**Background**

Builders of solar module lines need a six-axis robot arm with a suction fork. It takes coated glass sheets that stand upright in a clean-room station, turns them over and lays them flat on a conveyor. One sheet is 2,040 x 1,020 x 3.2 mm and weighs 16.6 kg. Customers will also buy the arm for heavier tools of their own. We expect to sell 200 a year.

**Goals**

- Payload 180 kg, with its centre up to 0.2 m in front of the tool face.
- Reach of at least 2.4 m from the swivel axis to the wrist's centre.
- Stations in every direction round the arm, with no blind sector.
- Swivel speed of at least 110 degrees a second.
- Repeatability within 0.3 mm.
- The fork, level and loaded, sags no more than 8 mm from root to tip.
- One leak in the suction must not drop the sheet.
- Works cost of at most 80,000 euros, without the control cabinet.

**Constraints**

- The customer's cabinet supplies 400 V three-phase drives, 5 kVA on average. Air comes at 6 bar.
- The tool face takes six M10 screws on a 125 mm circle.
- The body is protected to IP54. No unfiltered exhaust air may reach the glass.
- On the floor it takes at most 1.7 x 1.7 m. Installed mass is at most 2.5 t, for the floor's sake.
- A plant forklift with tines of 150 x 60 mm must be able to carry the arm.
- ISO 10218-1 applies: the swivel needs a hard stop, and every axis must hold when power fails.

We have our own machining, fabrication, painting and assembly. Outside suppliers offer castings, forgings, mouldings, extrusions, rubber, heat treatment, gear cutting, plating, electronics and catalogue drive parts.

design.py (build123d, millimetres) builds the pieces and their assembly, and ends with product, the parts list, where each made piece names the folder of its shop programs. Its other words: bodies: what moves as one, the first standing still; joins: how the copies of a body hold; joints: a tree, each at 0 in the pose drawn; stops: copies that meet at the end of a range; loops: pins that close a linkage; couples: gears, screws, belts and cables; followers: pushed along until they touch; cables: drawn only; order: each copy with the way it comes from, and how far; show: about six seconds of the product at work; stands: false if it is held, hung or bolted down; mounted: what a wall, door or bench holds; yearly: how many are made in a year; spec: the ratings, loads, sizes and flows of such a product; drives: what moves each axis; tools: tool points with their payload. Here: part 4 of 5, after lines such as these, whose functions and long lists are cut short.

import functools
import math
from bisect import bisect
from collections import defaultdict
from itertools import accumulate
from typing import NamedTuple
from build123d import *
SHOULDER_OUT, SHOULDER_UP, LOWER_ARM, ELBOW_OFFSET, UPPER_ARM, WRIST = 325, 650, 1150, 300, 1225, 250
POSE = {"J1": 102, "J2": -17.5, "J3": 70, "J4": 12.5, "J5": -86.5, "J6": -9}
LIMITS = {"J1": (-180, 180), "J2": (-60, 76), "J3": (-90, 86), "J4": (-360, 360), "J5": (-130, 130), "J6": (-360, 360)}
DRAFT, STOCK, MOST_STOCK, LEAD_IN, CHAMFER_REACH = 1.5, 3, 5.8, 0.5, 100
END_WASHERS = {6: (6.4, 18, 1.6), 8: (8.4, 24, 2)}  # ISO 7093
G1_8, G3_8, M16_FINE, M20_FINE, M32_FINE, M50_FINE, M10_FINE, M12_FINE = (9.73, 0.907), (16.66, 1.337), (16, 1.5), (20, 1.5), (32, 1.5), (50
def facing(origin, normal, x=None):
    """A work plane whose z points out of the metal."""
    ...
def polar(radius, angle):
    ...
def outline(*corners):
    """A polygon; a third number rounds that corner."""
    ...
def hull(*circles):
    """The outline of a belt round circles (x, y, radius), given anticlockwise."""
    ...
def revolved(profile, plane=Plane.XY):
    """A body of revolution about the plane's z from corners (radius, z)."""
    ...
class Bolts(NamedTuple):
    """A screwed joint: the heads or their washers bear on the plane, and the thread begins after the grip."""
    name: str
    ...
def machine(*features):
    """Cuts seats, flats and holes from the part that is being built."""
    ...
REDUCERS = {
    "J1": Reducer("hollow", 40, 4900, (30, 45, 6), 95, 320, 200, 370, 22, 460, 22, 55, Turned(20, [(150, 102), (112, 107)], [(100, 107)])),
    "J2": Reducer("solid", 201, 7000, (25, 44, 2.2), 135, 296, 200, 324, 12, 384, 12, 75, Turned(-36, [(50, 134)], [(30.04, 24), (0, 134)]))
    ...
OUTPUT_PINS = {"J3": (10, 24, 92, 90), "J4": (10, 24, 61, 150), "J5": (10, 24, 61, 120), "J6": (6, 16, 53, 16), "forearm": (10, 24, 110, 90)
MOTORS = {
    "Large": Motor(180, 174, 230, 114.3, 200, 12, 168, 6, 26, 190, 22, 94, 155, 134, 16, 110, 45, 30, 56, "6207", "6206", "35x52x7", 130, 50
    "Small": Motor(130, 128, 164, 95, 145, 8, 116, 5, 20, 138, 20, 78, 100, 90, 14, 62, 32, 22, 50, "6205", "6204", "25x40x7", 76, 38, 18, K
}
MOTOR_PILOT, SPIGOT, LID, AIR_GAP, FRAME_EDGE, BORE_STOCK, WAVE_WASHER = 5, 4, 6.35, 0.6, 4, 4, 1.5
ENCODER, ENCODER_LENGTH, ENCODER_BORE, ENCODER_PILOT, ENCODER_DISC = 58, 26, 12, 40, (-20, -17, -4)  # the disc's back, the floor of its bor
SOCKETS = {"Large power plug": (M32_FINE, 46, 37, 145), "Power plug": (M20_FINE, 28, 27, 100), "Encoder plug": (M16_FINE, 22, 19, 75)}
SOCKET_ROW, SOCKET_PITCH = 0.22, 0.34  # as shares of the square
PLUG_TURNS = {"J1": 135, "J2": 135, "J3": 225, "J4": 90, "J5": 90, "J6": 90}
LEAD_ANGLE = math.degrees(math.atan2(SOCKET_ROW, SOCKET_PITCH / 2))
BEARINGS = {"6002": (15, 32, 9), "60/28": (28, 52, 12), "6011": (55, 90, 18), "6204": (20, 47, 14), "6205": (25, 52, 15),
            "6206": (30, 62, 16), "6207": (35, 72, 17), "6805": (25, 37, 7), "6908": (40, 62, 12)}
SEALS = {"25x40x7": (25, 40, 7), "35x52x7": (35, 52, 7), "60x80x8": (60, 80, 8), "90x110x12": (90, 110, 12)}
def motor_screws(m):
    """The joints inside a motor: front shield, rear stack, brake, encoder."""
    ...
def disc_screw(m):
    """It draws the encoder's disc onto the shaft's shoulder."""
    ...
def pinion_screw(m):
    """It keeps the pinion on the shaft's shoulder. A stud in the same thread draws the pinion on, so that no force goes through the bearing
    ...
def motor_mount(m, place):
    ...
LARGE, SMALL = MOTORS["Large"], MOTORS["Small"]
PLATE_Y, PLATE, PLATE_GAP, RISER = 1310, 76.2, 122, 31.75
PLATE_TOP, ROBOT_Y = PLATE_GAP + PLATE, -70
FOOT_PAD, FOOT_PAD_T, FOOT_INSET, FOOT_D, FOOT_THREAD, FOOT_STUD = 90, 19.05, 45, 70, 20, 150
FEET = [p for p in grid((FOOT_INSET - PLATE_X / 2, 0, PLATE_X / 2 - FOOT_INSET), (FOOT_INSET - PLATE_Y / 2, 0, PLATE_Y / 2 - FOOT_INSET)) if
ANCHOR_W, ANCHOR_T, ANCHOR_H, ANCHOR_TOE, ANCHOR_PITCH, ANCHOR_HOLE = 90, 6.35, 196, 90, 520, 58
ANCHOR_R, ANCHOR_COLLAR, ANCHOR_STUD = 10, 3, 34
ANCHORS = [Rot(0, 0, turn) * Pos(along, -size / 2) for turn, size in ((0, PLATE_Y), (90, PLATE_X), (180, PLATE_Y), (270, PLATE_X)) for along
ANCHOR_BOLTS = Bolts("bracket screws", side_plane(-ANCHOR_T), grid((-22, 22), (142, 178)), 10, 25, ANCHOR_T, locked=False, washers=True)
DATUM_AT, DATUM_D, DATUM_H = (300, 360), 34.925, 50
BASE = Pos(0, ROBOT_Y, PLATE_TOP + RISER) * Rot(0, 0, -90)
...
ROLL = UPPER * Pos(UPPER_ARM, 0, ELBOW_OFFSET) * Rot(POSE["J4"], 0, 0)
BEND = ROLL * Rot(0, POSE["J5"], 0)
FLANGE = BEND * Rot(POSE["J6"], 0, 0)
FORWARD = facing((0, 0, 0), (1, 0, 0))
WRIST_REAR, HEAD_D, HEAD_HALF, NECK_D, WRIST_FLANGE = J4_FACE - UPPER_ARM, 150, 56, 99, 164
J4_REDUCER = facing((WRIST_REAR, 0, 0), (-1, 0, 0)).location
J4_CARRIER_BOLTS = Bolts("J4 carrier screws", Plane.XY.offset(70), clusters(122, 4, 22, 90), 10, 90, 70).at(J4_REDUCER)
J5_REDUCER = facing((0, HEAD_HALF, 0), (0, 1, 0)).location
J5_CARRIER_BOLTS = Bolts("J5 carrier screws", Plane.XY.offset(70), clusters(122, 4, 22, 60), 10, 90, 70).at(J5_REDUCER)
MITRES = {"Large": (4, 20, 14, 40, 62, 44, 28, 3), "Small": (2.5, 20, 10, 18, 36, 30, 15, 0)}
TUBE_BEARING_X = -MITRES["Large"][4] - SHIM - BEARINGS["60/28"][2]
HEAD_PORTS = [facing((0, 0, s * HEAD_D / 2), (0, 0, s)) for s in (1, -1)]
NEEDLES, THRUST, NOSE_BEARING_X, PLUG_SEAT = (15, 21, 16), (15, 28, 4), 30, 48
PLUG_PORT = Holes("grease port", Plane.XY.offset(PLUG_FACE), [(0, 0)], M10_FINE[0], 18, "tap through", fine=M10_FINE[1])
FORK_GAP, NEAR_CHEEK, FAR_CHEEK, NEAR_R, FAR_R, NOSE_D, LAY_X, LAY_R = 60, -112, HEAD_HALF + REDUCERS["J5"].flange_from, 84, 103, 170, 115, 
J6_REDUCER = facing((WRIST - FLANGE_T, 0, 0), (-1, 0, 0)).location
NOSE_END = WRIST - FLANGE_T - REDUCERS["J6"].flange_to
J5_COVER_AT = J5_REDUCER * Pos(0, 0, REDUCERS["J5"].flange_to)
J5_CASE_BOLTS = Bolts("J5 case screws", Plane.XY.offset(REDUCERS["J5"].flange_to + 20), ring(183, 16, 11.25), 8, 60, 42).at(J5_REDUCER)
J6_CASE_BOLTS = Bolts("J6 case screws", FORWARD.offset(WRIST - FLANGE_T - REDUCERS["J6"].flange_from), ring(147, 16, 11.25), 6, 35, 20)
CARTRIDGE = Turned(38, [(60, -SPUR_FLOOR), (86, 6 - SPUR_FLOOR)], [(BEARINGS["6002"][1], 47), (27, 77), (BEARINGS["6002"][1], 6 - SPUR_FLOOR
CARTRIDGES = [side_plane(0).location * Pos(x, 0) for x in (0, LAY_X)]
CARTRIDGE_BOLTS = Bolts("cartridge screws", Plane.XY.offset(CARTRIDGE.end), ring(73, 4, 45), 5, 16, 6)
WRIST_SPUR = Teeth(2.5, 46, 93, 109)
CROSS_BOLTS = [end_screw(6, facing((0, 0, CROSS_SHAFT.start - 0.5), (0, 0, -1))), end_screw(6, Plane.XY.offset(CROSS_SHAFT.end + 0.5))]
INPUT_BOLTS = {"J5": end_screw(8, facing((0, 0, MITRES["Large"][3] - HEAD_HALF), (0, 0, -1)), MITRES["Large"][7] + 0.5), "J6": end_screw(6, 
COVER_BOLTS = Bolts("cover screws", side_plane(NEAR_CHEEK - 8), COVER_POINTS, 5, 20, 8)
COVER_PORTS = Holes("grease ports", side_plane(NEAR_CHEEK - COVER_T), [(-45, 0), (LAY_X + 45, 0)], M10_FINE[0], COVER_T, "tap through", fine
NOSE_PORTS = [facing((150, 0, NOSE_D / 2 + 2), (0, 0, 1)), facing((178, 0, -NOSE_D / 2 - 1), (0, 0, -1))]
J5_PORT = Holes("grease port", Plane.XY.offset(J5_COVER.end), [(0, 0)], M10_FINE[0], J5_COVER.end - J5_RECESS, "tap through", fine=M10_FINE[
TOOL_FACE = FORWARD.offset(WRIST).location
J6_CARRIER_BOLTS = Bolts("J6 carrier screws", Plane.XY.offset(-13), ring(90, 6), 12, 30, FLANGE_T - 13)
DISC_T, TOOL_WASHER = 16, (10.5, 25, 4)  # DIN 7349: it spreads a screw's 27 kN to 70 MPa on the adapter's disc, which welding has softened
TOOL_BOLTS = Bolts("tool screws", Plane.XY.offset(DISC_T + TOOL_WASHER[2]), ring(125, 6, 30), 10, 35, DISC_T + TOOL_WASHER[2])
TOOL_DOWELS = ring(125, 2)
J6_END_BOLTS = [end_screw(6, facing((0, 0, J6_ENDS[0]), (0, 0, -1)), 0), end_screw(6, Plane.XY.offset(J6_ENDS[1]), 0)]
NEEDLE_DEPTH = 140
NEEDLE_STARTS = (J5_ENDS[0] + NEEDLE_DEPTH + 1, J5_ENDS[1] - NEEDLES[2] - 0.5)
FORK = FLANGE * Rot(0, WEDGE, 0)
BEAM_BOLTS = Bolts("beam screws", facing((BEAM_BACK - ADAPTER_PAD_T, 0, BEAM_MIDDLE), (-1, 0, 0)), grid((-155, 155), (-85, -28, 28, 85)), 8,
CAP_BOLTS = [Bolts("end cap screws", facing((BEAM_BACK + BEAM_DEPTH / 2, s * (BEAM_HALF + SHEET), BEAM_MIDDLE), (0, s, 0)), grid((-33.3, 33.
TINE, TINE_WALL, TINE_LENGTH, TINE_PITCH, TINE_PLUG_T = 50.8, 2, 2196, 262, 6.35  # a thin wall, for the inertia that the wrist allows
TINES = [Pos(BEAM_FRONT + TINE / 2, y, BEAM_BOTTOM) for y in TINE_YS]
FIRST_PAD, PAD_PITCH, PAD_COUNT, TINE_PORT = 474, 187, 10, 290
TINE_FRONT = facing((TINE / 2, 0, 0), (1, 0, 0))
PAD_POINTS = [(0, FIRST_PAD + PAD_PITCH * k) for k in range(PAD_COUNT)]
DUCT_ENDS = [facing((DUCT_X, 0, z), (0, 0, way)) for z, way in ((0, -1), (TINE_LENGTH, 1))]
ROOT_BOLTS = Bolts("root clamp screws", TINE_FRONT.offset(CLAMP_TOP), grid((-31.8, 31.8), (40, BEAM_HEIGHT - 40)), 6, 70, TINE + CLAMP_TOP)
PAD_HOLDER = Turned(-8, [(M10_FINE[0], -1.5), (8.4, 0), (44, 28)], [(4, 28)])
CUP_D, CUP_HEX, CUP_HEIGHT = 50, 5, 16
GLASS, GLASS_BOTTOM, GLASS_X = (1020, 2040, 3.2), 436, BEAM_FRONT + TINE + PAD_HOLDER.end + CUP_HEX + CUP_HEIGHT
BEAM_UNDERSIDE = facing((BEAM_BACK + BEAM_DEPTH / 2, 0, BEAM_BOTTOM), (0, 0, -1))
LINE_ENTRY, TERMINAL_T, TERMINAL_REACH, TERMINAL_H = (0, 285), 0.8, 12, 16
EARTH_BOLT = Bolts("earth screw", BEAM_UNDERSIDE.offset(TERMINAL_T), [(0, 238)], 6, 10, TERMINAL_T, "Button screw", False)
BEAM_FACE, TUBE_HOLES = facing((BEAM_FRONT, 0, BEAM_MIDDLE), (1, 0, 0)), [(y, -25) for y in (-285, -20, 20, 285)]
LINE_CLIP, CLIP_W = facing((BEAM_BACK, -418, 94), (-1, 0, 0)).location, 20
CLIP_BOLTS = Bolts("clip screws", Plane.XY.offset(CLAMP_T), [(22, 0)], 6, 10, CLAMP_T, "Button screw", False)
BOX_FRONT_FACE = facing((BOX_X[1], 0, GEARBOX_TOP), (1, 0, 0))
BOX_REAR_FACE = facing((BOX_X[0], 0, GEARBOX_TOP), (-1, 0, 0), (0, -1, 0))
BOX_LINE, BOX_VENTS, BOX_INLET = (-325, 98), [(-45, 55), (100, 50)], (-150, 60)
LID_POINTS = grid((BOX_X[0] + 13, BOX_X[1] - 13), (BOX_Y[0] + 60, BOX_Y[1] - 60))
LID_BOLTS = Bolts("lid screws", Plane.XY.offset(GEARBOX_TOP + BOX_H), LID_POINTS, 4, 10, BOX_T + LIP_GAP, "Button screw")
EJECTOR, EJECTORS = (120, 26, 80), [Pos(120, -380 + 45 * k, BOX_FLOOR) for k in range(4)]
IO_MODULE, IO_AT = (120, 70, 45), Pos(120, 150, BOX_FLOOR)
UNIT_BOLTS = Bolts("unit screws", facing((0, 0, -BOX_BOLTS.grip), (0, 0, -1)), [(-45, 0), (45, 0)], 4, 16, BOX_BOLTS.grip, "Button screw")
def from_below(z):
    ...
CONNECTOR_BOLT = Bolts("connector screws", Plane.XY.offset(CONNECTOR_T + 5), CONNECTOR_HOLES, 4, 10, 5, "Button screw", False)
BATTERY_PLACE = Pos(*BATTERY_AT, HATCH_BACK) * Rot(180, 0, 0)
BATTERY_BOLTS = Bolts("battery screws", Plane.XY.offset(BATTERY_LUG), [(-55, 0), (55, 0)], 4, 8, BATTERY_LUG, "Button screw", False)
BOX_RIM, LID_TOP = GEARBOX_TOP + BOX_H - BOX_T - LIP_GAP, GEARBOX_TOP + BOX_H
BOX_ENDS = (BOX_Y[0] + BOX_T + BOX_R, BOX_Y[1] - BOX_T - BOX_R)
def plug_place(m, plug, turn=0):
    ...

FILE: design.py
def make_conduit_clamp():
    r = CONDUIT / 2 - CLAMP_BITE
    with BuildPart() as clamp:
        with BuildSketch(Plane.XZ):
            add(outline((-46, 0), (46, 0), (46, CLAMP_T), (r + CLAMP_T, CLAMP_T), (r + CLAMP_T, 2 * r + CLAMP_T, r + CLAMP_T - 0.1),
                        (-r - CLAMP_T, 2 * r + CLAMP_T, r + CLAMP_T - 0.1), (-r - CLAMP_T, CLAMP_T), (-46, CLAMP_T)))
            add(outline((-r, 0), (r, 0), (r, 2 * r, r - 0.1), (-r, 2 * r, r - 0.1)), mode=Mode.SUBTRACT)
        extrude(amount=20, both=True)
        machine(CLAMP_BOLTS.clear())
    return clamp.part


def make_line_clip():
    """A half saddle, which squeezes the fork's line against the crossbeam."""
    r = LINE / 2 - CLAMP_BITE + CLAMP_T
    with BuildPart() as clip:
        with BuildSketch(Plane.XZ):
            add(outline((r - CLAMP_T, 0), (30, 0), (30, CLAMP_T), (r, CLAMP_T), (r, 2 * r - CLAMP_T, r - 0.1), (-r, 2 * r - CLAMP_T, r - 0.1), (-r, 1), (r - CLAMP_T, 1)))
            add(outline((CLAMP_T - r, 0), (r - CLAMP_T, 0), *[(side * (r - CLAMP_T), 2 * (r - CLAMP_T), r - CLAMP_T - 0.1) for side in (1, -1)]), mode=Mode.SUBTRACT)
        extrude(amount=CLIP_W / 2, both=True)
        machine(CLIP_BOLTS.clear())
    return clip.part


def make_cable_tie():
    """It holds the fork's line on the forearm."""
    loop = lambda more: hull((0, 0, TIE_R + more), (*polar(TIE_R + LINE / 2, TIE_TURN), LINE / 2 + more))
    with BuildPart() as tie:
        with BuildSketch():
            add(loop(1.4))
            add(loop(0), mode=Mode.SUBTRACT)
        extrude(amount=4.8)
    return tie.part


def make_suction_cup():
    """z = 0 seats on the holder, and the lip lies on the glass."""
    top = CUP_HEX + CUP_HEIGHT
    with BuildPart() as cup:
        add(revolved([(2, -7.5), (G1_8[0] / 2, -7.5), (G1_8[0] / 2, 0), (8, 0), (8, CUP_HEX), (17, CUP_HEX + 1), (CUP_D / 2 - 3, top - 7), (CUP_D / 2, top - 1), (CUP_D / 2, top),
                      (CUP_D / 2 - 2, top), (16, top - 4.4), (2, top - 4.4)]))
    return cup.part


def make_glass():
    with BuildPart() as glass:
        with BuildSketch(Plane.YZ.offset(GLASS_X)):
            with Locations((0, GLASS_BOTTOM + GLASS[1] / 2)):
                Rectangle(*GLASS[:2])
        extrude(amount=GLASS[2])
    return glass.part


# ---------------------------------------------------------------- Assembly: every copy, in the order in which it goes in
# Liquid gasket seals the faces of gear rooms, motors, bottom cover and connector plate, and thread sealant the plugs, fittings and pads
# Cap screws from M6 are class 12.9. They are drawn to their full torque in iron and steel, and to that of class 8.8 on or in aluminium;
# the J3 case screws go to 48 kN on their washers, the J4 and J5 carrier screws to 38 kN, and the pinions' screws to 10 kN

PLACES, BODIES, JOINS, JOINTS, COUPLES, DRIVES, FASTENERS = defaultdict(list), defaultdict(list, stand=[]), [], [], [], [], {}
UP, DOWN, OUT = (0, 0, 1), (0, 0, -1), (1, 0, 0)


def point(frame, at=(0, 0, 0)):
    return [round(v, 3) for v in (frame * Pos(*at)).position]


def direction(frame, way):
    return [round(v, 6) for v in ((frame * Pos(*way)).position - frame.position).normalized()]


def new(piece, body, place):
    PLACES[piece].append(place)
    BODIES[body].append(name := f"{piece}-{len(PLACES[piece])}")
    return name


class Bench:
    """The steps of the whole robot, or of a group that is built aside. A way is given in the frame of what is put."""

    def __init__(self, name=None):
        self.name, self.steps = name, []

    def step(self, names, frame, way, travel):
        self.steps.append({"put": names, "from": direction(frame, way), "travel": travel} if self.steps else {"put": names})
        return names

    def put(self, piece, body, place, way=UP, travel=120, on=None, join="press"):
        name, = self.step([new(piece, body, place)], place, way, travel)
        if on:
            JOINS.append([name, on, join])
        return name

    def many(self, piece, body, places, way=UP, travel=40):
        return self.step([new(piece, body, place) for place in places], places[0], way, travel)

    def unit(self, parts, way=UP, travel=120):
        """The parts of one bought unit: (piece, body, place) each."""
        return self.step([new(*part) for part in parts], parts[0][2], way, travel)

    def bearing(self, number, shaft_body, housing_body, place, way, travel=120):
        return self.unit([(f"Bearing {number} inner ring", shaft_body, place), (f"Bearing {number} outer ring", housing_body, place)], way, travel)

    def key(self, key, body, frame):
        FASTENERS[key.name] = key
        return self.put(key.name, body, frame * key.floor.location, UP, 12)

    def screw(self, bolts, body, frame, sideways=False):
        """sideways: the washers slide in from the rim."""
        piece = f"{bolts.head} M{bolts.d}x{bolts.length}" + ", thread lock" * bolts.locked
        FASTENERS[piece] = bolts
        places = [frame * bolts.plane.location * Pos(x, y) for x, y in bolts.points]
        if sideways:
            for place, (x, y) in zip(places, bolts.points):
                self.put(f"Washer M{bolts.d}", body, place, (x, y, 0), 30)
        elif bolts.washers:
            self.many(f"Washer M{bolts.d}", body, places, UP, 30)
        return self.many(piece, body, [place * Pos(0, 0, bolts.lift) for place in places], UP, bolts.length + bolts.d + 2)

    def end_screw(self, bolts, body, frame):
        self.put(f"End washer M{bolts.d}", body, frame * bolts.plane.offset(-END_WASHERS[bolts.d][2]).location, travel=8)
        self.screw(bolts, body, frame)

    def output_pin(self, joint, body, reducer_place, link):
        """Its lands bear along the circle."""
        d, length, radius, angle = OUTPUT_PINS[joint]
        self.put(f"Diamond pin {d}x{length}", body, reducer_place * Rot(0, 0, angle) * Pos(radius, 0, -length / 2) * Rot(0, 0, 90), travel=length, on=link, join="glue")

    def plugs(self, body, places):
        for place in places:
            self.put("Grease plug", body, place, travel=12)

    def clinch(self, bolts, sheet, body, frame, on):
        for x, y in bolts.points:
            self.put(f"Clinch nut M{bolts.d}", body, frame * bolts.plane.offset(-bolts.grip - sheet).location * Pos(x, y) * Rot(180, 0, 0), travel=6, on=on)

    def round_about(self, frame, *moves):
        """What was put last comes in by several straight moves, given from its place outward."""
        self.steps[-1] = {"put": self.steps[-1]["put"], "path": [[round(v, 3) for v in (frame * Pos(*move)).position - frame.position] for move in moves]}

    def mount(self, group, frame, way, travel):
        self.steps.append({"group": group.name, "steps": group.steps})
        self.steps.append({"put": ["@" + group.name], "from": direction(frame, way), "travel": travel})


def hinge(name, on, moves, frame, at=(0, 0, 0), axis=UP):
    travel = {"range": [round(end - POSE[name], 1) for end in LIMITS[name]]} if name in LIMITS else {}
    JOINTS.append({"name": name, "type": "hinge", "on": on, "moves": moves, "at": point(frame, at), "axis": direction(frame, axis), **travel})


def couple(follows, drive, ratio, follower, driver, **more):
    COUPLES.append({"follows": follows, "drive": drive, "ratio": ratio, "between": [follower, driver], **more})


def meshed(angle, teeth, toward, mate_teeth):
    """The angle at which a gear's mate, lying in the direction toward, has a gap for its tooth."""
    return toward + 180 + 180 / mate_teeth - (angle - toward) * teeth / mate_teeth


def reducer(bench, joint, case, carrier, shaft, way, travel=200):
    """case, carrier and shaft: (body, place). Gives their three copies."""
    return bench.unit([(f"{joint} reducer {part}", *where) for part, where in (("case", case), ("carrier", carrier), ("input", shaft))], way, travel)


def servo(bench, joint, size, body, frame, place, spin=0.0, pinion=None):
    """Builds a joint's motor aside and screws it on. Gives the copy that passes the torque on."""
    m, turning, at = MOTORS[size], f"{joint} rotor", frame * place
    spun, motor, rotor = at * Rot(0, 0, spin), Bench(f"{joint} motor"), Bench(f"{joint} motor shaft")
    shield_screws, tie_screws, brake_screws, encoder_screws = motor_screws(m)
    shaft = rotor.put(f"{size} motor shaft", turning, spun)
    magnets = rotor.put(f"{size} motor rotor", turning, spun, DOWN, 300, on=shaft)
    front = rotor.bearing(m.front_bearing, turning, body, at * Pos(0, 0, -m.front - SPIGOT), UP)
    rear = rotor.bearing(m.rear_bearing, turning, body, at * Pos(0, 0, m.frame_end + SPIGOT - BEARINGS[m.rear_bearing][2]), DOWN, 150)
    rotor.key(m.brake_key, turning, spun)
    housing = motor.put(f"{size} motor frame", body, at)
    stator = motor.put(f"{size} motor stator", body, at, UP, 200, on=housing, join="glue")
    motor.mount(rotor, at, UP, 360)
    shield = motor.put(f"{size} front shield", body, at)
    motor.screw(shield_screws, body, at)
    motor.put(f"Shaft seal {m.seal}", body, at * Pos(0, 0, MOTOR_PILOT - SEALS[m.seal][2]), on=shield)
    motor.put(f"{size} wave washer", body, at * Pos(0, 0, m.frame_end + SPIGOT - BEARINGS[m.rear_bearing][2] - WAVE_WASHER), DOWN, 150)
    back = motor.put(f"{size} rear shield", body, at, DOWN, 150)
    _, disc_ = motor.unit([(f"{size} brake body", body, at), (f"{size} brake disc", turning, spun)], DOWN)
    motor.screw(brake_screws, body, at)
    motor.unit([("Encoder body", body, at * Pos(0, 0, m.brake_end)), ("Encoder disc", turning, spun * Pos(0, 0, m.brake_end))], DOWN)
    motor.screw(encoder_screws, body, at)
    motor.screw(disc_screw(m), turning, spun)
    motor.put(f"{size} brake case", body, at, DOWN)
    motor.put(f"{size} motor lid", body, at, DOWN)
    motor.screw(tie_screws, body, at)
    motor.key(m.nose_key, turning, spun)
    JOINS.extend([[front[0], shaft, "press"], [rear[0], shaft, "press"]])
    JOINS.append([disc_, shaft, "press"])  # the hub is keyed on; the lining's disc floats on its splines
    JOINS.extend([[front[1], shield, "press"], [rear[1], back, "press"]])  # push fits: the wave washer holds the front ring on its shoulder, and the rear one slides
    gear = motor.put(pinion, turning, spun, on=shaft) if pinion else shaft
    if pinion:
        motor.put(f"Pinion washer M{m.nose_screw[1]}", turning, spun * Pos(0, 0, m.pinion_seat), travel=50)
        motor.screw(pinion_screw(m), turning, spun)
    bench.mount(motor, at, DOWN, 130)
    bench.screw(motor_mount(m, place), body, frame)
    for plug in m.plugs:
        bench.put(plug, body, at * plug_place(m, plug, PLUG_TURNS[joint]), travel=20)
    hinge(turning, body, turning, at, (0, 0, m.stack_top - m.stack / 2))
    MOTOR_PARTS[joint] = [stator, magnets]
    MOTOR_PLACES[joint] = (m, body, place)
    return gear


MOTOR_PARTS, MOTOR_PLACES, WORLD, robot = {}, {}, Location(), Bench()

# Stand
floor_plate = robot.put("Floor plate", "stand", WORLD)
riser = robot.put("Riser plate", "stand", BASE, on=floor_plate, join="weld")
robot.put("Datum post", "stand", Pos(*DATUM_AT, PLATE_TOP), on=floor_plate, join="weld")
foot_places = [Pos(x, y, 0) for x, y in FEET]
for place in foot_places:
    foot = Bench(f"foot {len(PLACES['Foot pad']) + 1}")
    foot.put("Levelling foot", "stand", place)
    foot.put("Lock nut", "stand", place * Pos(0, 0, PLATE_GAP - FOOT_PAD_T - FOOT_THREAD / 2), travel=70)
    foot.put("Foot pad", "stand", place * Pos(0, 0, PLATE_GAP - FOOT_PAD_T), travel=60)
    robot.mount(foot, place, DOWN, 50)
anchors = []
for place in ANCHORS:
    bracket, welded = Bench(f"anchor {len(anchors) + 1}"), Bench(f"anchor bracket {len(anchors) + 1} with gusset")
    welded.put("Anchor gusset", "stand", place, (0, -1, 0), 100, on=welded.put("Anchor bracket", "stand", place), join="weld")
    anchors.append(bracket.put("Floor anchor", "stand", place * Pos(0, -ANCHOR_HOLE)))
    bracket.mount(welded, place, UP, 50)
    bracket.put("Anchor nut", "stand", place * Pos(0, -ANCHOR_HOLE, ANCHOR_COLLAR + ANCHOR_T), travel=40)
    robot.mount(bracket, place, (0, -1, 0), 50)
    robot.screw(ANCHOR_BOLTS, "stand", place)
for piece, join, (x, y) in zip(("Dowel 20x45", "Diamond pin 20x45"), ("press", "glue"), BASE_DOWELS):
    robot.put(piece, "stand", BASE * Pos(x, y, -30), travel=60, on=riser, join=join)

# J1: the reducer and its centre gear go under the turret, and the base goes under both
swivel, pedestal = Bench("turret on its base"), Bench("base with cable tube")
turret = swivel.put("Turret", "turret", TURRET)
swivel.put("Dowel 20x45", "turret", TURRET * Pos(*POST_DOWEL, DECK - 19), travel=60, on=turret)
POST_EYE, EAR_EYE = TURRET * Pos(POST_PIN[0], BALANCER_Y, POST_PIN[1]) * Rot(90, 0, 0), LOWER * Pos(-EAR, BALANCER_Y, 0) * Rot(90, 0, 0)
swivel.put("Balancer post", "turret", TURRET)
swivel.screw(POST_BOLTS, "turret", TURRET)
j1_drive = Bench("J1 reducer with centre gear")
_, carrier, j1_input = reducer(j1_drive, "J1", ("turret", TURRET * J1_REDUCER), ("stand", BASE * J1_REDUCER), ("J1 centre gear", TURRET * J1_REDUCER), UP)
centre_gear = j1_drive.put("J1 centre gear", "J1 centre gear", TURRET)
j1_drive.screw(J1_GEAR_BOLTS, "J1 centre gear", TURRET)
swivel.mount(j1_drive, TURRET, DOWN, 150)
swivel.screw(J1_CASE_BOLTS, "turret", TURRET)
base = pedestal.put("Base", "stand", BASE)
pedestal.put("Cable tube", "stand", BASE, DOWN, 340, on=base, join="glue")
dog = pedestal.put("Stop dog", "stop dog", BASE * Pos(DOG_X, 0, DOG_Z), travel=40)
pedestal.put("Dog washer", "stand", BASE * DOG_BOLT.plane.offset(-DOG_BOLT.grip).location, travel=10)
pedestal.screw(DOG_BOLT, "stand", BASE)
swivel.mount(pedestal, BASE, DOWN, 250)
swivel.screw(J1_CARRIER_BOLTS, "stand", BASE)
swivel.put("Shaft seal 90x110x12", "turret", TURRET * from_below(DECK - SEAL_SUNK).location, DOWN, 100, on=turret)
group = Bench("bottom cover with clamp")
group.put("Bottom cover", "stand", BASE)
group.put("Harness clamp", "stand", BASE * HARNESS_CLAMP_AT)
group.screw(HARNESS_BOLTS, "stand", BASE * HARNESS_CLAMP_AT)
swivel.mount(group, BASE, DOWN, 100)
swivel.screw(BOTTOM_BOLTS, "stand", BASE)
robot.mount(swivel, BASE, UP, 100)
for side in (1, -1):
    robot.screw(BASE_BOLTS._replace(points=[p for p in BASE_BOLTS.points if side * p[1] > 0]), "stand", BASE)
    robot.round_about(BASE, (0, 0, BASE_BOLTS.length + 2), (0, side * 450, 0))
robot.many("Grease plug", "turret", [TURRET * Pos(x, y, DECK + STOCK) for x, y in J1_PORTS])
robot.plugs("stand", [BASE * J1_INLET.offset(-1).location])
hinge("J1", "stand", "turret", TURRET, (0, 0, TURRET_BOTTOM))
hinge("J1 centre gear", "turret", "J1 centre gear", TURRET, (0, 0, TURRET_BOTTOM))
hinge("stop dog", "stand", "stop dog", BASE, (DOG_X, 0, DOG_Z))
JOINTS[-1]["range"] = [-DOG_SWING, DOG_SWING]
STOPS = [{"joint": "stop dog", "at": side * DOG_SWING, "between": [dog, base]} for side in (-1, 1)]
FOLLOWERS = [{"joint": "stop dog", "between": [dog, turret], "pushed": True}]
robot.put("Motor shield", "turret", TURRET)
robot.screw(SHIELD_BOLTS, "turret", TURRET)
robot.put("Harness splitter", "turret", TURRET * LOWER_SPLITTER, travel=60)
robot.screw(SPLITTER_BOLTS, "turret", TURRET * LOWER_SPLITTER)
robot.put("Conduit elbow", "turret", TURRET * FITTING_AT, travel=20)
robot.put("Trunk clamp", "turret", TURRET * TRUNK_CLAMP_AT, travel=60)
robot.screw(TRUNK_BOLTS, "turret", TURRET * TRUNK_CLAMP_AT)
at = TURRET * Pos(0, 0, DECK)
foot = robot.put("Guide foot", "turret", at, travel=250)
robot.screw(GUIDE_BOLTS, "turret", at)
guide = robot.put("Guide tube", "turret", at, travel=250, on=foot, join="glue")
robot.put("Harness seal", "turret", at * Pos(0, 0, GUIDE_TOP), travel=40, on=guide)
pinion = servo(robot, "J1", "Large", "turret", TURRET, J1_MOTOR, 90 - meshed(0, J1_GEAR.count, 180, J1_PINION.count), "J1 pinion")
couple("J1 centre gear", "J1", REDUCERS["J1"].ratio, j1_input, carrier, unit=True)
couple("J1 rotor", "J1 centre gear", J1_GEAR.count / J1_PINION.count, pinion, centre_gear)

# Connector plate, and on it the hatch with the encoders' back-up battery and its board
panel, at = Bench("connector plate"), BASE * REAR_FACE.location
plate = panel.put("Connector plate", "stand", at)
EARTH = at * Pos(*EARTH_AT) * Rot(180, 0, 90)
panel.put("Earth stud", "stand", EARTH * Pos(0, 0, -CONNECTOR_T), DOWN, 20, on=plate)
panel.put("Ring terminal", "stand", EARTH, travel=20)
panel.put("Earth nut", "stand", EARTH * Pos(0, 0, TERMINAL_T), travel=20)
for (name, _), place in zip(CONNECTORS, CONNECTOR_PLACES):
    panel.put(name, "stand", at * place)
    panel.screw(CONNECTOR_BOLT, "stand", at * place)
panel.put("Air inlet", "stand", at * Pos(*AIR_INLET, CONNECTOR_T))
robot.mount(panel, at, UP, 80)
robot.screw(CONNECTOR_BOLTS, "stand", BASE)
group, BOARD = Bench("hatch with battery"), at * HATCH_FACE.location * Pos(*BOARD_AT, -STANDOFF) * Rot(180, 0, 0)
hatch = group.put("Battery hatch", "stand", at)
for x, y in BOARD_HOLES:
    group.put("Standoff", "stand", BOARD * Pos(x, y, -STANDOFF), DOWN, 20, on=hatch)
group.put("Battery board", "stand", BOARD)
group.screw(Bolts("board screws", Plane.XY.offset(BOARD_T), BOARD_HOLES, 3, 8, BOARD_T, locked=False), "stand", BOARD)
group.put("Back-up battery", "stand", at * BATTERY_PLACE)
group.screw(BATTERY_BOLTS, "stand", at * BATTERY_PLACE)
robot.put("Hatch gasket", "stand", at, travel=40, on=plate, join="glue")
robot.mount(group, at, UP, 60)
robot.screw(HATCH_BOLTS, "stand", at)

# J2
at = TURRET * J2_REDUCER
case, _, j2_input = reducer(robot, "J2", ("lower arm", LOWER * facing((0, WALL_NEAR, 0), (0, -1, 0)).location), ("turret", at), ("J2 rotor", at), UP)
robot.screw(J2_CARRIER_BOLTS, "turret", TURRET)
robot.plugs("turret", [TURRET * J2_PORT.location])
PIN_PLACES = {"Post pin": TURRET * facing((POST_PIN[0], POST_FACE, POST_PIN[1]), (0, 1, 0)).location, "Ear pin": LOWER * facing((-EAR, EAR_BACK, 0), (0, -1, 0)).location}
group = Bench("lower arm with pin")
arm = group.put("Lower arm", "lower arm", LOWER)
group.put("Ear pin", "lower arm", PIN_PLACES["Ear pin"], DOWN, 100, on=arm)
robot.mount(group, LOWER, (0, -1, 0), 200)
robot.screw(J2_CASE_BOLTS, "lower arm", LOWER)
hinge("J2", "turret", "lower arm", LOWER, (0, HUB_FACE, 0), (0, 1, 0))
servo(robot, "J2", "Large", "turret", TURRET, J2_MOTOR)
couple("J2 rotor", "J2", REDUCERS["J2"].ratio, j2_input, case, unit=True)
for at in CORE_HOLES:
    robot.put("Core plug", "lower arm", LOWER * facing(at, (0, 1, 0)).location, travel=30, on=arm)
robot.many("Grease plug", "lower arm", [LOWER * HUB_PORTS.plane.location * Pos(x, z) for x, z in HUB_PORTS.points])
for plane in BUFFER_PLANES:
    robot.put("Buffer", "lower arm", LOWER * plane.location, travel=16)

# The balancer goes on the ear's pin empty, swings down into the clevis, and is charged in place
span = EAR_EYE.position - POST_EYE.position
BALANCER = Plane(POST_EYE.position, x_dir=span, z_dir=span.cross(Vector(*direction(TURRET, (0, 1, 0))))).location
robot.unit([("Balancer cylinder", "balancer", BALANCER), ("Balancer rod", "balancer rod", BALANCER * Pos(span.length, 0, 0))], (0, -1, 0), 40)
robot.steps[-1]["turn"] = {"at": point(EAR_EYE), "axis": direction(TURRET, (0, 1, 0)), "angle": 16}
robot.put("Post pin", "turret", PIN_PLACES["Post pin"], DOWN, 100)
for body, (pin, bolts) in zip(("turret", "lower arm"), PIN_BOLTS.items()):
    robot.put("Pin washer", body, PIN_PLACES[pin] * bolts.plane.offset(-PIN_WASHER[2]).location, travel=10)
    robot.screw(bolts, body, PIN_PLACES[pin])
hinge("balancer", "turret", "balancer", POST_EYE)
JOINTS.append({"name": "balancer rod", "type": "slide", "on": "balancer", "moves": "balancer rod", "at": point(BALANCER, (BALANCER_ENDS[1], 0, 0)), "axis": direction(BALANCER, OUT)})
LOOPS = [{"between": ["balancer rod", "lower arm"], "at": point(EAR_EYE), "axis": direction(EAR_EYE, UP)}]

# What the turret carries
robot.put("Conduit bracket", "turret", TURRET, (0, -1, 0), 60)
robot.screw(RIM_BOLTS, "turret", TURRET)
robot.put("Conduit clamp", "turret", TURRET * RIM_CLAMP)
robot.screw(CLAMP_BOLTS, "turret", TURRET * RIM_CLAMP)
robot.put("Boss cap", "turret", TURRET * BOSS_END.location)
robot.screw(BOSS_CAP_BOLTS, "turret", TURRET)
robot.plugs("turret", [TURRET * BOSS_END.location * BOSS_CAP_PORT.plane.location])
for place in BRACKETS:
    robot.put("Forklift bracket", "turret", TURRET * place, (0, -1, 0))
    robot.screw(BRACKET_BOLTS, "turret", TURRET * place)

# J3
at = UPPER * J3_REDUCER
robot.output_pin("J3", "lower arm", LOWER * Pos(0, 0, LOWER_ARM) * J3_REDUCER, arm)
_, carrier, j3_input = reducer(robot, "J3", ("upper arm", at), ("lower arm", LOWER * Pos(0, 0, LOWER_ARM) * J3_REDUCER), ("J3 rotor", at), UP, 60)
robot.screw(J3_CARRIER_BOLTS, "lower arm", LOWER)
housing = robot.put("Elbow housing", "upper arm", UPPER, (0, 1, 0), 150)
robot.screw(J3_CASE_BOLTS, "upper arm", UPPER)
robot.plugs("upper arm", [UPPER * J3_PORTS.plane.location * Pos(x, y) for x, y in J3_PORTS.points])
hinge("J3", "lower arm", "upper arm", UPPER, (0, RING_NEAR, 0), (0, 1, 0))
servo(robot, "J3", "Large", "upper arm", UPPER, J3_MOTOR)
couple("J3 rotor", "J3", REDUCERS["J3"].ratio, j3_input, carrier, unit=True)
robot.output_pin("forearm", "upper arm", UPPER * FOREARM_JOINT, housing)
forearm = robot.put("Forearm", "upper arm", UPPER, OUT)
robot.screw(FOREARM_BOLTS, "upper arm", UPPER, sideways=True)
group, at = Bench("bulkhead with seal"), UPPER * ROLL_AXIS.location
bulkhead = group.put("J4 bulkhead", "upper arm", at, on=forearm, join="glue")
group.put("Shaft seal 60x80x8", "upper arm", at * Pos(0, 0, J4_SEAL_AT), travel=20, on=bulkhead)
robot.mount(group, at, UP, 80)
robot.plugs("upper arm", [UPPER * plane.offset(-1).location for plane in J4_PORTS])

# J4: the wrist body is built aside with its reducer and all three shafts
SHAFT = UPPER * ROLL_AXIS.location * Rot(0, 0, POSE["J4"])
wrist, middle, inner = (Bench(name) for name in ("wrist with shafts", "J5 tube", "J6 shaft"))
PINION_AT = ROLL * facing((0, 0, 0), (-1, 0, 0)).location
wrist_body = wrist.put("Wrist body", "wrist", ROLL)
j5_tube = middle.put("J5 drive tube", "J5 shaft", SHAFT)
for start, way in zip(NEEDLE_STARTS, (DOWN, UP)):
    cup, _ = middle.unit([(f"Needle bearing {part}", "J5 shaft", SHAFT * Pos(0, 0, start)) for part in ("cup", "needles")], way, NEEDLE_DEPTH + 20)
    JOINS.append([cup, j5_tube, "press"])
rings = middle.bearing("60/28", "J5 shaft", "wrist", SHAFT * Pos(0, 0, UPPER_ARM + TUBE_BEARING_X), UP)
JOINS.extend([[rings[0], j5_tube, "press"], [rings[1], wrist_body, "glue"]])
middle.put("Shim 28x40", "J5 shaft", PINION_AT * Pos(0, 0, MITRES["Large"][4]), DOWN, 30)
wrist.mount(middle, SHAFT, UP, 1150)
j5_mitre = wrist.put("Large mitre gear", "J5 shaft", PINION_AT)
wrist.round_about(ROLL, (26, 0, 0), (0, 110, 0))
j6_shaft = inner.put("J6 drive shaft", "J6 shaft", SHAFT)
j6_mitre = inner.put("Small mitre gear", "J6 shaft", PINION_AT, DOWN)
inner.put("Gear spacer", "J6 shaft", ROLL * FORWARD.location)
nose_rings = inner.bearing("6002", "J6 shaft", "wrist", ROLL * FORWARD.offset(NOSE_BEARING_X).location, UP, 30)
inner.end_screw(J6_END_BOLTS[1], "J6 shaft", SHAFT)
at = PINION_AT * Pos(0, 0, MITRES["Small"][4])
inner.unit([("Thrust bearing cage", "J6 shaft", at), ("Thrust bearing washer", "J5 shaft", at)], UP, 1050)
wrist.mount(inner, SHAFT, UP, 1180)
cap = wrist.put("Wrist plug", "wrist", ROLL * FORWARD.location, travel=50, on=wrist_body)
JOINS.append([nose_rings[1], cap, "press"])  # a push fit
wrist.put("Shaft seal 60x80x8", "wrist", ROLL * facing((0, -HEAD_HALF, 0), (0, 1, 0)).location, DOWN, 30, on=wrist_body)
wrist.plugs("wrist", [ROLL * FORWARD.location * PLUG_PORT.plane.location, *[ROLL * plane.offset(-1).location for plane in HEAD_PORTS]])
at = ROLL * J4_REDUCER
wrist.output_pin("J4", "wrist", at, wrist_body)
_, carrier, j4_input = reducer(wrist, "J4", ("upper arm", UPPER * Pos(UPPER_ARM, 0, ELBOW_OFFSET) * J4_REDUCER), ("wrist", at), ("J4 shaft", at), UP, 860)
wrist.screw(J4_CARRIER_BOLTS, "wrist", ROLL)
wrist.put("J4 drive tube", "J4 shaft", SHAFT, DOWN, 800, on=j4_input, join="glue")
robot.mount(wrist, SHAFT, UP, 820)
robot.screw(J4_CASE_BOLTS, "upper arm", UPPER)
hinge("J4", "upper arm", "wrist", SHAFT, (0, 0, BARREL_END))
hinge("J4 shaft", "upper arm", "J4 shaft", SHAFT, (0, 0, 260))
# The two inner shafts also turn once with each turn of J4, which the controller allows for; their couples leave that out
hinge("J5 shaft", "upper arm", "J5 shaft", SHAFT, (0, 0, UPPER_ARM + TUBE_BEARING_X))
hinge("J6 shaft", "upper arm", "J6 shaft", SHAFT, (0, 0, UPPER_ARM + NOSE_BEARING_X))
couple("J4 shaft", "J4", REDUCERS["J4"].ratio, j4_input, carrier, unit=True)

# The three gears ahead of the elbow's axis run one in the other. They are pressed together on the bench: each lies with its front face on the anvil,
# and a slotted plate pushes the smaller one's bearing in by its outer ring. The stack slides onto the splines, and the J6 shaft's end screw keeps it
gears, stack, outer_ring = {}, None, None
for joint, number, x, seat_body in (("J6", "6805", 189, "J5 shaft"), ("J5", "6908", 213, "J4 shaft"), ("J4", "6011", 251, "upper arm")):
    group = Bench(f"{joint} gear with bearing")
    gears[joint] = group.put(f"{joint} gear", f"{joint} shaft", SHAFT)
    rings = group.bearing(number, f"{joint} shaft", seat_body, SHAFT * Pos(0, 0, x), UP, 40)
    JOINS.append([rings[0], gears[joint], "press"])
    if stack:
        group.mount(stack, SHAFT, DOWN, 40)
        JOINS.append([outer_ring, gears[joint], "press"])
    stack, outer_ring = group, rings[1]
robot.mount(stack, SHAFT, DOWN, 130)
JOINS.append([outer_ring, housing, "press"])  # a push fit, with 1 of float for the forearm's warming
robot.end_screw(J6_END_BOLTS[0], "J6 shaft", SHAFT)

for piece, join, (x, y) in zip(("Dowel 8x24", "Diamond pin 8x24"), ("press", "glue"), PLATE_DOWELS):
    robot.put(piece, "upper arm", UPPER * PLATE_BOLTS.plane.offset(-PLATE_BOLTS.grip - 12).location * Pos(x, y) * Rot(0, 0, 90), travel=30, on=housing, join=join)
robot.put("Motor plate", "upper arm", UPPER, (-1, 0, 0), 60)
robot.screw(PLATE_BOLTS, "upper arm", UPPER)
robot.many("Grease plug", "upper arm", [UPPER * PLATE_BOLTS.plane.offset(9).location * Pos(x, y) for x, y in GEARBOX_PORTS])
for joint, (_, gear_teeth, pinion_teeth, _, toward) in STAGES.items():
    pinion = servo(robot, joint, "Small", "upper arm", UPPER, WRIST_MOTORS[joint], meshed(POSE["J4"], gear_teeth, toward, pinion_teeth), f"{joint} pinion")
    couple(f"{joint} rotor", f"{joint} shaft", -gear_teeth / pinion_teeth, pinion, gears[joint])

# J5
HALF_TOOTH = 180 / MITRES["Large"][1]
bend = robot.put("Bend housing", "bend", BEND, OUT, 220)
robot.output_pin("J5", "wrist", ROLL * J5_REDUCER, wrist_body)
j5_drive, spun = Bench("J5 reducer with mitre gear"), Rot(0, 0, 180 + HALF_TOOTH)
_, carrier, j5_input = reducer(j5_drive, "J5", ("bend", BEND * J5_REDUCER), ("wrist", ROLL * J5_REDUCER), ("J5 input", ROLL * J5_REDUCER * spun), UP)
wheel = j5_drive.put("Large mitre gear", "J5 input", ROLL * J5_REDUCER * Pos(0, 0, -HEAD_HALF) * spun, DOWN, 40)
j5_drive.end_screw(INPUT_BOLTS["J5"], "J5 input", ROLL * J5_REDUCER * spun)
robot.mount(j5_drive, ROLL, (0, 1, 0), 120)
robot.screw(J5_CARRIER_BOLTS, "wrist", ROLL)
robot.put("J5 cover", "bend", BEND * J5_COVER_AT)
robot.screw(J5_CASE_BOLTS, "bend", BEND)
robot.plugs("bend", [BEND * J5_COVER_AT * J5_PORT.plane.location])
hinge("J5", "wrist", "bend", ROLL, (0, FAR_CHEEK, 0), (0, 1, 0))
hinge("J5 input", "bend", "J5 input", ROLL, (0, FAR_CHEEK, 0), (0, 1, 0))  # counted from the reducer's case, which turns once itself
couple("J5 input", "J5", REDUCERS["J5"].ratio - 1, j5_input, carrier, unit=True)
couple("J5 shaft", "J5 input", REDUCERS["J5"].ratio / (REDUCERS["J5"].ratio - 1), j5_mitre, wheel)

# J6: inner shaft, mitre pair, spur pair in the near cheek, mitre pair, reducer
CROSS_ANGLE = HALF_TOOTH + POSE["J5"]
LAY_ANGLE = meshed(CROSS_ANGLE, WRIST_SPUR.count, 0, WRIST_SPUR.count)
mitres, spurs = {}, {}
for body, place, angle in zip(("J6 cross shaft", "J6 lay shaft"), CARTRIDGES, (CROSS_ANGLE, LAY_ANGLE)):
    group, at = Bench(f"{body} in its cartridge"), BEND * place
    spun = at * Rot(0, 0, angle)
    sleeve = group.put("Bearing cartridge", "bend", at)
    first = group.bearing("6002", body, "bend", at * Pos(0, 0, CARTRIDGE.start), DOWN, 30)
    shaft = group.put("Cross shaft", body, spun)
    second = group.bearing("6002", body, "bend", at * Pos(0, 0, CARTRIDGE.inside[1][1]), UP, 50)
    JOINS.extend([[rings[k], holder, "press"] for rings in (first, second) for k, holder in enumerate((shaft, sleeve))])  # the outer rings are push fits against shoulders
    group.put("Shim 15x21", body, spun * Pos(0, 0, MITRES["Small"][4]), DOWN, 30)
    mitres[body] = group.put("Small mitre gear", body, spun, DOWN, 40)
    group.end_screw(CROSS_BOLTS[0], body, spun)
    robot.mount(group, at, UP, 120)
    robot.screw(CARTRIDGE_BOLTS, "bend", at)
    spurs[body] = robot.put("Wrist spur gear", body, spun, travel=50)
    robot.end_screw(CROSS_BOLTS[1], body, spun)
    hinge(body, "bend", body, at, (0, 0, 60))
robot.put("Wrist cover", "bend", BEND, (0, -1, 0))
robot.screw(COVER_BOLTS, "bend", BEND)
robot.plugs("bend", [BEND * COVER_PORTS.plane.location * Pos(x, z) for x, z in COVER_PORTS.points])
robot.plugs("bend", [BEND * plane.offset(-1).location for plane in NOSE_PORTS])
j6_drive, angle = Bench("J6 reducer with mitre gear"), HALF_TOOTH - LAY_ANGLE
_, carrier, j6_input = reducer(j6_drive, "J6", ("bend", BEND * J6_REDUCER), ("flange", FLANGE * J6_REDUCER), ("J6 input", BEND * J6_REDUCER * Rot(0, 0, 180 - angle)), DOWN)
wheel = j6_drive.put("Small mitre gear", "J6 input", BEND * facing((LAY_X, 0, 0), (1, 0, 0), (0, -1, 0)).location * Rot(0, 0, angle), DOWN, 40)
j6_drive.end_screw(INPUT_BOLTS["J6"], "J6 input", BEND * J6_REDUCER)
robot.mount(j6_drive, BEND, OUT, 120)
robot.screw(J6_CASE_BOLTS, "bend", BEND)
TOOL = FLANGE * TOOL_FACE
group = Bench("tool flange with pin")
flange = group.put("Tool flange", "flange", TOOL)
group.output_pin("J6", "flange", FLANGE * J6_REDUCER, flange)
robot.mount(group, TOOL, UP, 120)
robot.screw(J6_CARRIER_BOLTS, "flange", TOOL)
hinge("J6", "bend", "flange", BEND, (NOSE_END, 0, 0), OUT)
hinge("J6 input", "bend", "J6 input", BEND, (NOSE_END, 0, 0), OUT)
couple("J6 input", "J6", REDUCERS["J6"].ratio, j6_input, carrier, unit=True)
couple("J6 lay shaft", "J6 input", -1, mitres["J6 lay shaft"], wheel)
couple("J6 cross shaft", "J6 lay shaft", -1, spurs["J6 cross shaft"], spurs["J6 lay shaft"])
couple("J6 shaft", "J6 cross shaft", 1, j6_mitre, mitres["J6 cross shaft"])  # it turns once with each turn of J5 too

# Harness supports and the guard round the wrist motors
group = Bench("rail with nuts")
rail = group.put("Harness rail", "lower arm", LOWER)
for place in CLAMPS:
    group.clinch(CLAMP_BOLTS, SHEET, "lower arm", LOWER * place, rail)
robot.mount(group, LOWER, (0, -1, 0), 120)
robot.screw(RAIL_BOLTS, "lower arm", LOWER)
for place in CLAMPS:
    robot.put("Conduit clamp", "lower arm", LOWER * place)
    robot.screw(CLAMP_BOLTS, "lower arm", LOWER * place)
guard = Bench("guard with splitter")
sheet = guard.put("Motor guard", "upper arm", UPPER)
for bolts in (STAY_BOLTS, TOP_BOLTS):
    guard.clinch(bolts, SHEET, "upper arm", UPPER, sheet)
guard.put("Guard stay", "upper arm", UPPER, (0, 1, 0), 30)
guard.screw(STAY_BOLTS, "upper arm", UPPER)
guard.put("Upper harness splitter", "upper arm", UPPER * UPPER_SPLITTER)
guard.screw(SPLITTER_BOLTS, "upper arm", UPPER * UPPER_SPLITTER)
robot.mount(guard, UPPER, (-1, 0, 0), 340)
for bolts in GUARD_BOLTS:
    robot.screw(bolts, "upper arm", UPPER)
robot.put("Harness bracket", "upper arm", UPPER, (0, -1, 0))
robot.screw(TOP_BOLTS, "upper arm", UPPER)
robot.put("Conduit clamp", "upper arm", UPPER * TOP_CLAMP)
robot.screw(CLAMP_BOLTS, "upper arm", UPPER * TOP_CLAMP)

# Equipment box
box = Bench("equipment box")
sheet = box.put("Equipment box", "upper arm", UPPER)
box.clinch(LID_BOLTS, BOX_T, "upper arm", UPPER, sheet)
box.put("Mounting plate", "upper arm", UPPER, travel=200)
for piece, place in (*[("Vacuum ejector", place) for place in EJECTORS], ("Input and output module", IO_AT)):
    box.put(piece, "upper arm", UPPER * place, travel=200)
    box.screw(UNIT_BOLTS, "upper arm", UPPER * place)
for piece, face, where in (("Line gland", BOX_FRONT_FACE, BOX_LINE), ("Inlet gland", BOX_REAR_FACE, BOX_INLET)):
    box.put(piece, "upper arm", at := UPPER * face.location * Pos(*where), travel=20)
    box.put("Gland nut", "upper arm", at * Pos(0, 0, -BOX_T) * Rot(180, 0, 0), travel=12)
for where in BOX_VENTS:
    at = UPPER * BOX_FRONT_FACE.location * Pos(*where)
    box.put("Exhaust filter", "upper arm", at * Pos(0, 0, -BOX_T) * Rot(180, 0, 0), travel=20)
    box.put("Filter nut", "upper arm", at, travel=14)
for end, turn in zip(BOX_ENDS, (180, 0)):
    box.put("End seal", "upper arm", UPPER * Pos(sum(BOX_X) / 2, end) * Rot(0, 0, turn) * Pos(-sum(BOX_X) / 2, 0), (0, 1, 0), 20, on=sheet, join="glue")
for x, _ in LID_POINTS[::2]:
    box.put("Lip seal", "upper arm", UPPER * Pos(x, sum(BOX_ENDS) / 2, BOX_RIM), travel=20, on=sheet, join="glue")
robot.mount(box, UPPER, UP, 100)
robot.screw(BOX_BOLTS, "upper arm", UPPER)
robot.put("Box lid", "upper arm", UPPER, travel=200)
robot.screw(LID_BOLTS, "upper arm", UPPER)

# Fork
robot.put("Diamond pin 10x24", "flange", TOOL * Pos(*TOOL_DOWELS[0], -12) * Rot(0, 0, 90), travel=30, on=flange, join="glue")
adapter = Bench("fork adapter")
foot = adapter.put("Adapter disc", "flange", TOOL)
tube = adapter.put("Adapter tube", "flange", TOOL, on=foot, join="weld")
adapter.put("Adapter pad", "flange", FORK, OUT, on=tube, join="weld")
robot.mount(adapter, TOOL, UP, 60)
for x, y in TOOL_BOLTS.points:
    robot.put("Tool washer", "flange", TOOL * Pos(x, y, DISC_T))
    robot.round_about(TOOL, (-x / 5, -y / 5, 10), (0, 0, 200))
robot.screw(TOOL_BOLTS, "flange", TOOL)
robot.put("Crossbeam", "flange", FORK, OUT)
robot.screw(BEAM_BOLTS, "flange", FORK)
robot.put("Line gland", "flange", FORK * BEAM_UNDERSIDE.location * Pos(*LINE_ENTRY), travel=30)
robot.many("Tube gland", "flange", [FORK * BEAM_FACE.location * Pos(*where) for where in TUBE_HOLES])
FORK_EARTH = FORK * BEAM_UNDERSIDE.location * Pos(*EARTH_BOLT.points[0]) * Rot(0, 0, 90)
robot.put("Ring terminal", "flange", FORK_EARTH, travel=20)
robot.screw(EARTH_BOLT, "flange", FORK)
robot.put("Line clip", "flange", FORK * LINE_CLIP, travel=30)
robot.screw(CLIP_BOLTS, "flange", FORK * LINE_CLIP)
for bolts in CAP_BOLTS:
    robot.put("Beam cap", "flange", FORK * bolts.plane.location)
    robot.screw(bolts, "flange", FORK)
for k, place in enumerate(TINES):
    group, at = Bench(f"tine {k + 1}"), FORK * place
    tine = group.put("Tine", "flange", at)
    group.put("Tine plug", "flange", at, DOWN, 20, on=tine, join="glue")
    group.put("Tine plug", "flange", at * Pos(0, 0, TINE_LENGTH - TINE_PLUG_T), UP, 20, on=tine, join="glue")
    group.plugs("flange", [at * end.location for end in DUCT_ENDS])
    pads = [at * TINE_FRONT.location * Pos(*where) for where in PAD_POINTS]
    group.many("Pad holder", "flange", pads)
    group.many("Suction cup", "flange", [pad * Pos(0, 0, PAD_HOLDER.end) for pad in pads])
    group.put("Tine fitting", "flange", at * TINE_FRONT.location * Pos(0, TINE_PORT), travel=20)
    robot.mount(group, at, OUT, 80)
    robot.put("Root clamp", "flange", at, OUT)
    robot.screw(ROOT_BOLTS, "flange", at)
robot.put("Cable tie", "upper arm", UPPER * ROLL_AXIS.offset(TIE_AT).location, on=forearm, join="tie")
robot.steps[-1] = {"put": robot.steps[-1]["put"], "in_place": "tied"}
robot.put("Glass sheet", "flange", FORK, OUT)  # only the pads' vacuum holds it; it moves as part of the fork

# Drives: the motor's torque times the whole ratio at an efficiency of 0.8, or the reducer's rating if that is less; the peak is 2.5 times that
# The J6 motor turns with J5 as well as with J4
RATIOS = {"J1": REDUCERS["J1"].ratio * J1_GEAR.count / J1_PINION.count, "J2": REDUCERS["J2"].ratio, "J3": REDUCERS["J3"].ratio,
          **{joint: REDUCERS[joint].ratio * gear / pinion for joint, (_, gear, pinion, _, _) in STAGES.items()}}
SPEEDS = {"J1": 125, "J2": 115, "J3": 125, "J4": 182, "J5": 175, "J6": 265}
for joint, speed in SPEEDS.items():
    rated = min(10 * int((SMALL if joint in STAGES else LARGE).torque * RATIOS[joint] * 0.08), REDUCERS[joint].rated)
    DRIVES.append({"joint": joint, "by": MOTOR_PARTS[joint], "rated": rated, "peak": 2.5 * rated, "speed": speed, "brake": True, **({"with": "J4"} if joint in ("J5", "J6") else {})})


# ---------------------------------------------------------------- Cables

FRAMES = {"stand": BASE, "turret": TURRET, "lower arm": LOWER, "upper arm": UPPER, "flange": FORK}
BEND_RADIUS, POWER, SIGNAL, TUBE = 3.4, "black rubber", "dark grey rubber", "light blue plastic"


def on(body, *places):
    """Points in a link's own frame."""
    return [(body, (FRAMES[body] * Pos(*at)).position) for at in places]


def cable(d, finish, *corners):
    """Straight runs through the corners, with bends of some diameters' radius between them. A corner on a straight is a clamp."""
    ways = [(b - a).normalized() for (_, a), (_, b) in zip(corners, corners[1:])]
    through = [(*corners[0], ways[0])]
    for (body, here), come, go in zip(corners[1:], ways, ways[1:]):
        half, radius = math.radians(come.get_angle(go)) / 2, BEND_RADIUS * d
        leg = radius * math.tan(half)
        middle = (body, here + (go - come).normalized() * (radius / math.cos(half) - radius) if half > 0.01 else here, (come + go).normalized())
        through += [(body, here - come * leg, come), middle, (body, here + go * leg, go)] if half > 0.15 else [middle]
    through.append((*corners[-1], ways[-1]))
    return {"d": d, "finish": finish, "through": [[body, [round(v, 2) for v in at], [round(v, 4) for v in way]] for body, at, way in through]}


def socket(joint, encoder, *distances):
    """Points on the axis of a motor's plug, beyond its end."""
    m, _, place = MOTOR_PLACES[joint]
    plug = list(m.plugs)[encoder]
    *_, height, reach = SOCKETS[plug]
    return [(place * plug_place(m, plug, PLUG_TURNS[joint]) * Pos(reach + distance, 0, height)).position for distance in distances]


def crimp(frame, terminal, *heights):
    """Points on the axis of a ring terminal's barrel, above its top."""
    return [(frame.inverse() * terminal * Pos(TERMINAL_REACH, 0, TERMINAL_H + h)).position for h in heights]


def behind(at, *depths):
    """Points behind the connector plate."""
    return [(REAR_FACE.location * Pos(*at, -depth)).position for depth in depths]


# Supply rails, all from the controller's cabinet, through the base's three connectors:
#   servo bus, 400 V three-phase, 5 kVA on average: one amplifier an axis, 25 A (75 A peak) for J1 to J3 and 8 A (24 A peak) for J4 to J6;
#   brakes, 24 V 12 A, from the brake relay; encoders, 5 V 1 A, held up by the 3.6 V battery through the battery board; tool, 24 V 2 A; air, 6 bar.
# One power trunk serves J1 and J2, the other J3 to J6. They and the encoders' trunk are torsion cables for 180 degrees a metre;
#   1.1 m lies free between the base's clamp and the grommet on the guide tube, and so J1 twists them by 165 degrees a metre at most.
# Each motor's power lead (4 x 4 mm2 or 4 x 1.5 mm2) has a pair for its brake; each encoder has a screened lead to its amplifier's input.
# The turret's splitter feeds J1 and J2, and the conduit takes the rest to the elbow's splitter: J3 to J6, the fieldbus module and the air.
# The module's outputs work the four ejectors' valves; its inputs read their vacuum switches. Vacuum is held by check valves.
# The power connectors' earth is wired to a stud on the connector plate, and runs on in each motor's power lead and in the fork's line.
# The emergency stop, the gate switches and the pendant's enabling switch open both main contactors and the brake relay: all six brakes close.
CABLES = []
LANDING, SPLITTER_TOP, SPLITTER_REAR = -134, LOWER_SPLITTER.position.Z + SPLITTER[1] / 2, LOWER_SPLITTER.position.X - SPLITTER[0] / 2
STARTS = [*[((x, y), 10) for (_, (x, _)), y in zip(CONNECTORS, (10, -40, -20))], (AIR_INLET, 9 - CONNECTOR_T)]
TWIST_FROM, TWIST_TO = 135, DECK + GUIDE_TOP - 30
# Each trunk bows over from the guide tube and comes down behind it, clear of the lower arm: x, y and the bow's height
BOWS = [(-160, -10, 1035), (-135, -35, 1060), (-105, -65, 1030), (-150, -65, 1015)]
for (d, (x, y), row), finish, (at, start), way, (*down, z) in zip(TRUNKS.values(), (POWER, POWER, SIGNAL, TUBE), STARTS, TRUNK_WAYS, BOWS):
    level, clamp_x, end = HARNESS_ROWS[row], HARNESS_CLAMP_AT.position.X, TRUNK_CLAMP_AT.position.X + way
    wound = lambda share, turned: (Rot(0, 0, (share - turned) * POSE["J1"]) * Pos(x, y, TWIST_FROM + share * (TWIST_TO - TWIST_FROM))).position  # the bundle lies straight at J1's zero
    CABLES.append(cable(d, finish, *on("stand", *behind(at, start, 60), (clamp_x - 70, y, level), (clamp_x, y, level), (x, y, level), wound(0, 0), wound(1 / 3, 0)),
                        *on("turret", wound(2 / 3, 1), wound(1, 1), (x, y, z), (*down, z), (*down, 860), (end, LANDING, 590), (end, LANDING, 540), (end, LANDING, SPLITTER_TOP))))
over_board = lambda at, height: [(BASE.inverse() * BOARD * Pos(*at, BOARD_T + z)).position for z in (height, 2)]
for finish, pin in (("red rubber", 1.25), (POWER, -1.25)):
    CABLES.append(cable(2, finish, *on("stand", *behind((BATTERY_AT[0] - 30 + 2 * pin, BATTERY_AT[1] + 10), BATTERY[2] - HATCH_BACK, 39 - HATCH_BACK), *over_board((BATTERY_SOCKETS[0][0] + pin, BATTERY_SOCKETS[0][1]), 28))))
CABLES.append(cable(5, "#9fb52c rubber", *on("stand", *crimp(BASE, EARTH, 0, 24), *behind((CONNECTORS[0][1][0], 46), 40, 10))))
SERVICE_LOOP = 150  # the board's lead lets the hatch come out by twice this
CABLES.append(cable(4, SIGNAL, *on("stand", *behind((CONNECTORS[2][1][0], 40), 10, SERVICE_LOOP), *over_board(ENCODER_SOCKET, SERVICE_LOOP))))

# The motors' power and encoder leads, from their plugs to the splitters
for encoder, large, small, finish in ((0, 14, 10, POWER), (1, 7, 7, SIGNAL)):
    end, bend = socket("J1", encoder, 0, (96, 63)[encoder])
    z = (428, 454)[encoder]
    CABLES.append(cable(large, finish, *on("turret", end, bend, (bend.X, bend.Y, z), (SPLITTER_REAR, bend.Y, z))))
    end, bend = socket("J2", encoder, 0, (40, 40)[encoder])
    past, x, z = ((62, 10, 560), (80, 29, 545))[encoder]
    CABLES.append(cable(large, finish, *on("turret", end, bend, (past, 200, z), (past, -20, z), (x, LANDING, z), (x, LANDING, SPLITTER_TOP))))
    end, bend = socket("J3", encoder, 0, (50, 36)[encoder])
    x, z = ((-186, 110), (-214, 80))[encoder]
    CABLES.append(cable(large, finish, *on("upper arm", end, bend, (x, 330, z), (x, 108, z), (x, 108, 180))))
    for joint, landing in (("J4", (-40, -62)), ("J5", (84, 45))):
        end, bend = socket(joint, encoder, 0, (38, 40)[encoder])
        x, y = (-219, -200)[encoder], landing[encoder]
        CABLES.append(cable(small, finish, *on("upper arm", end, bend, (x, y, bend.Z), (x, y, 180))))
    end, bend = socket("J6", encoder, 0, 17)
    x = bend.X - bend.Z + 252
    CABLES.append(cable(small, finish, *on("upper arm", end, bend, (x, bend.Y, 252), (x, bend.Y, 236))))

# Inside each motor: the winding's leads past the brake, the brake's pair, and the encoder's supply and data pairs
for m, body, place in MOTOR_PLACES.values():
    inside = lambda radius, angle, z: (place * Pos(*polar(radius, angle), z)).position
    row, beside = math.hypot(SOCKET_ROW, SOCKET_PITCH / 2) * m.square, m.brake / 2 + 5
    CABLES.append(cable(6, "orange rubber", *on(body, inside(row + 2, LEAD_ANGLE, m.case_end), inside(beside, LEAD_ANGLE, m.brake_end - 12),
                                                inside(beside, LEAD_ANGLE, m.stack_top - m.stack - m.winding))))
    for finish, side in (("red rubber", 1), (POWER, -1)):
        CABLES.append(cable(2, finish, *on(body, inside(row - 3, LEAD_ANGLE + 7 * side, m.case_end), inside(m.brake / 2 - 4, LEAD_ANGLE + 12 * side, m.brake_end))))
        CABLES.append(cable(3, SIGNAL, *on(body, inside(row, 180 - LEAD_ANGLE + 4 * side, m.case_end), inside(20, 180 - LEAD_ANGLE + 12 * side, m.brake_end - ENCODER_LENGTH))))

CONDUIT_Y = RAIL_FACE - SHEET - CONDUIT / 2 + CLAMP_BITE
FIRST_CLAMP, LAST_CLAMP = ([(place * Pos(0, along, CONDUIT / 2 - CLAMP_BITE)).position for along in alongs] for place, alongs in ((RIM_CLAMP, (-108, 0, 130)), (TOP_CLAMP, (-110, 0))))
CABLES.append(cable(CONDUIT, "#a3a4a8 plastic", *on("turret", (FITTING_AT * FITTING_MOUTH * Pos(0, 0, FITTING_RISE)).position, *FIRST_CLAMP),
                    *on("lower arm", (48, -350, 130), (RAIL_X, CONDUIT_Y, 320), (RAIL_X, CONDUIT_Y, CLAMP_ZS[0]), (RAIL_X, CONDUIT_Y, CLAMP_ZS[1]), (RAIL_X, CONDUIT_Y, 865),
                        (-112, -262, 1030)),
                    *on("upper arm", *LAST_CLAMP, (-188, -252, 214), (-194, -75, 210))))

# Air and fieldbus into the box, and from there the line to the fork: a sleeve round four vacuum tubes and an earth lead, as one cable
INLET_Y, INLET_Z, LINE_Z = -BOX_INLET[0], GEARBOX_TOP + BOX_INLET[1], GEARBOX_TOP + BOX_LINE[1]

EJECTOR_YS, EJECTOR_TOP = [place.position.Y for place in EJECTORS], BOX_FLOOR + EJECTOR[2]
CABLES.append(cable(7, SIGNAL, *on("upper arm", (-215, 116, 236), (-215, 116, 300), (-90, INLET_Y + 5, INLET_Z), (10, INLET_Y + 5, INLET_Z), (35, INLET_Y + 5, 475), (60, INLET_Y + 5, 475))))
CABLES.append(cable(8, TUBE, *on("upper arm", (-215, 104, 236), (-215, 104, 300), (-90, INLET_Y - 5, INLET_Z), (30, INLET_Y - 5, INLET_Z), (30, -100, INLET_Z),
                                 (90, -170, INLET_Z), (90, EJECTOR_YS[-1] + EJECTOR[1] / 2, INLET_Z))))
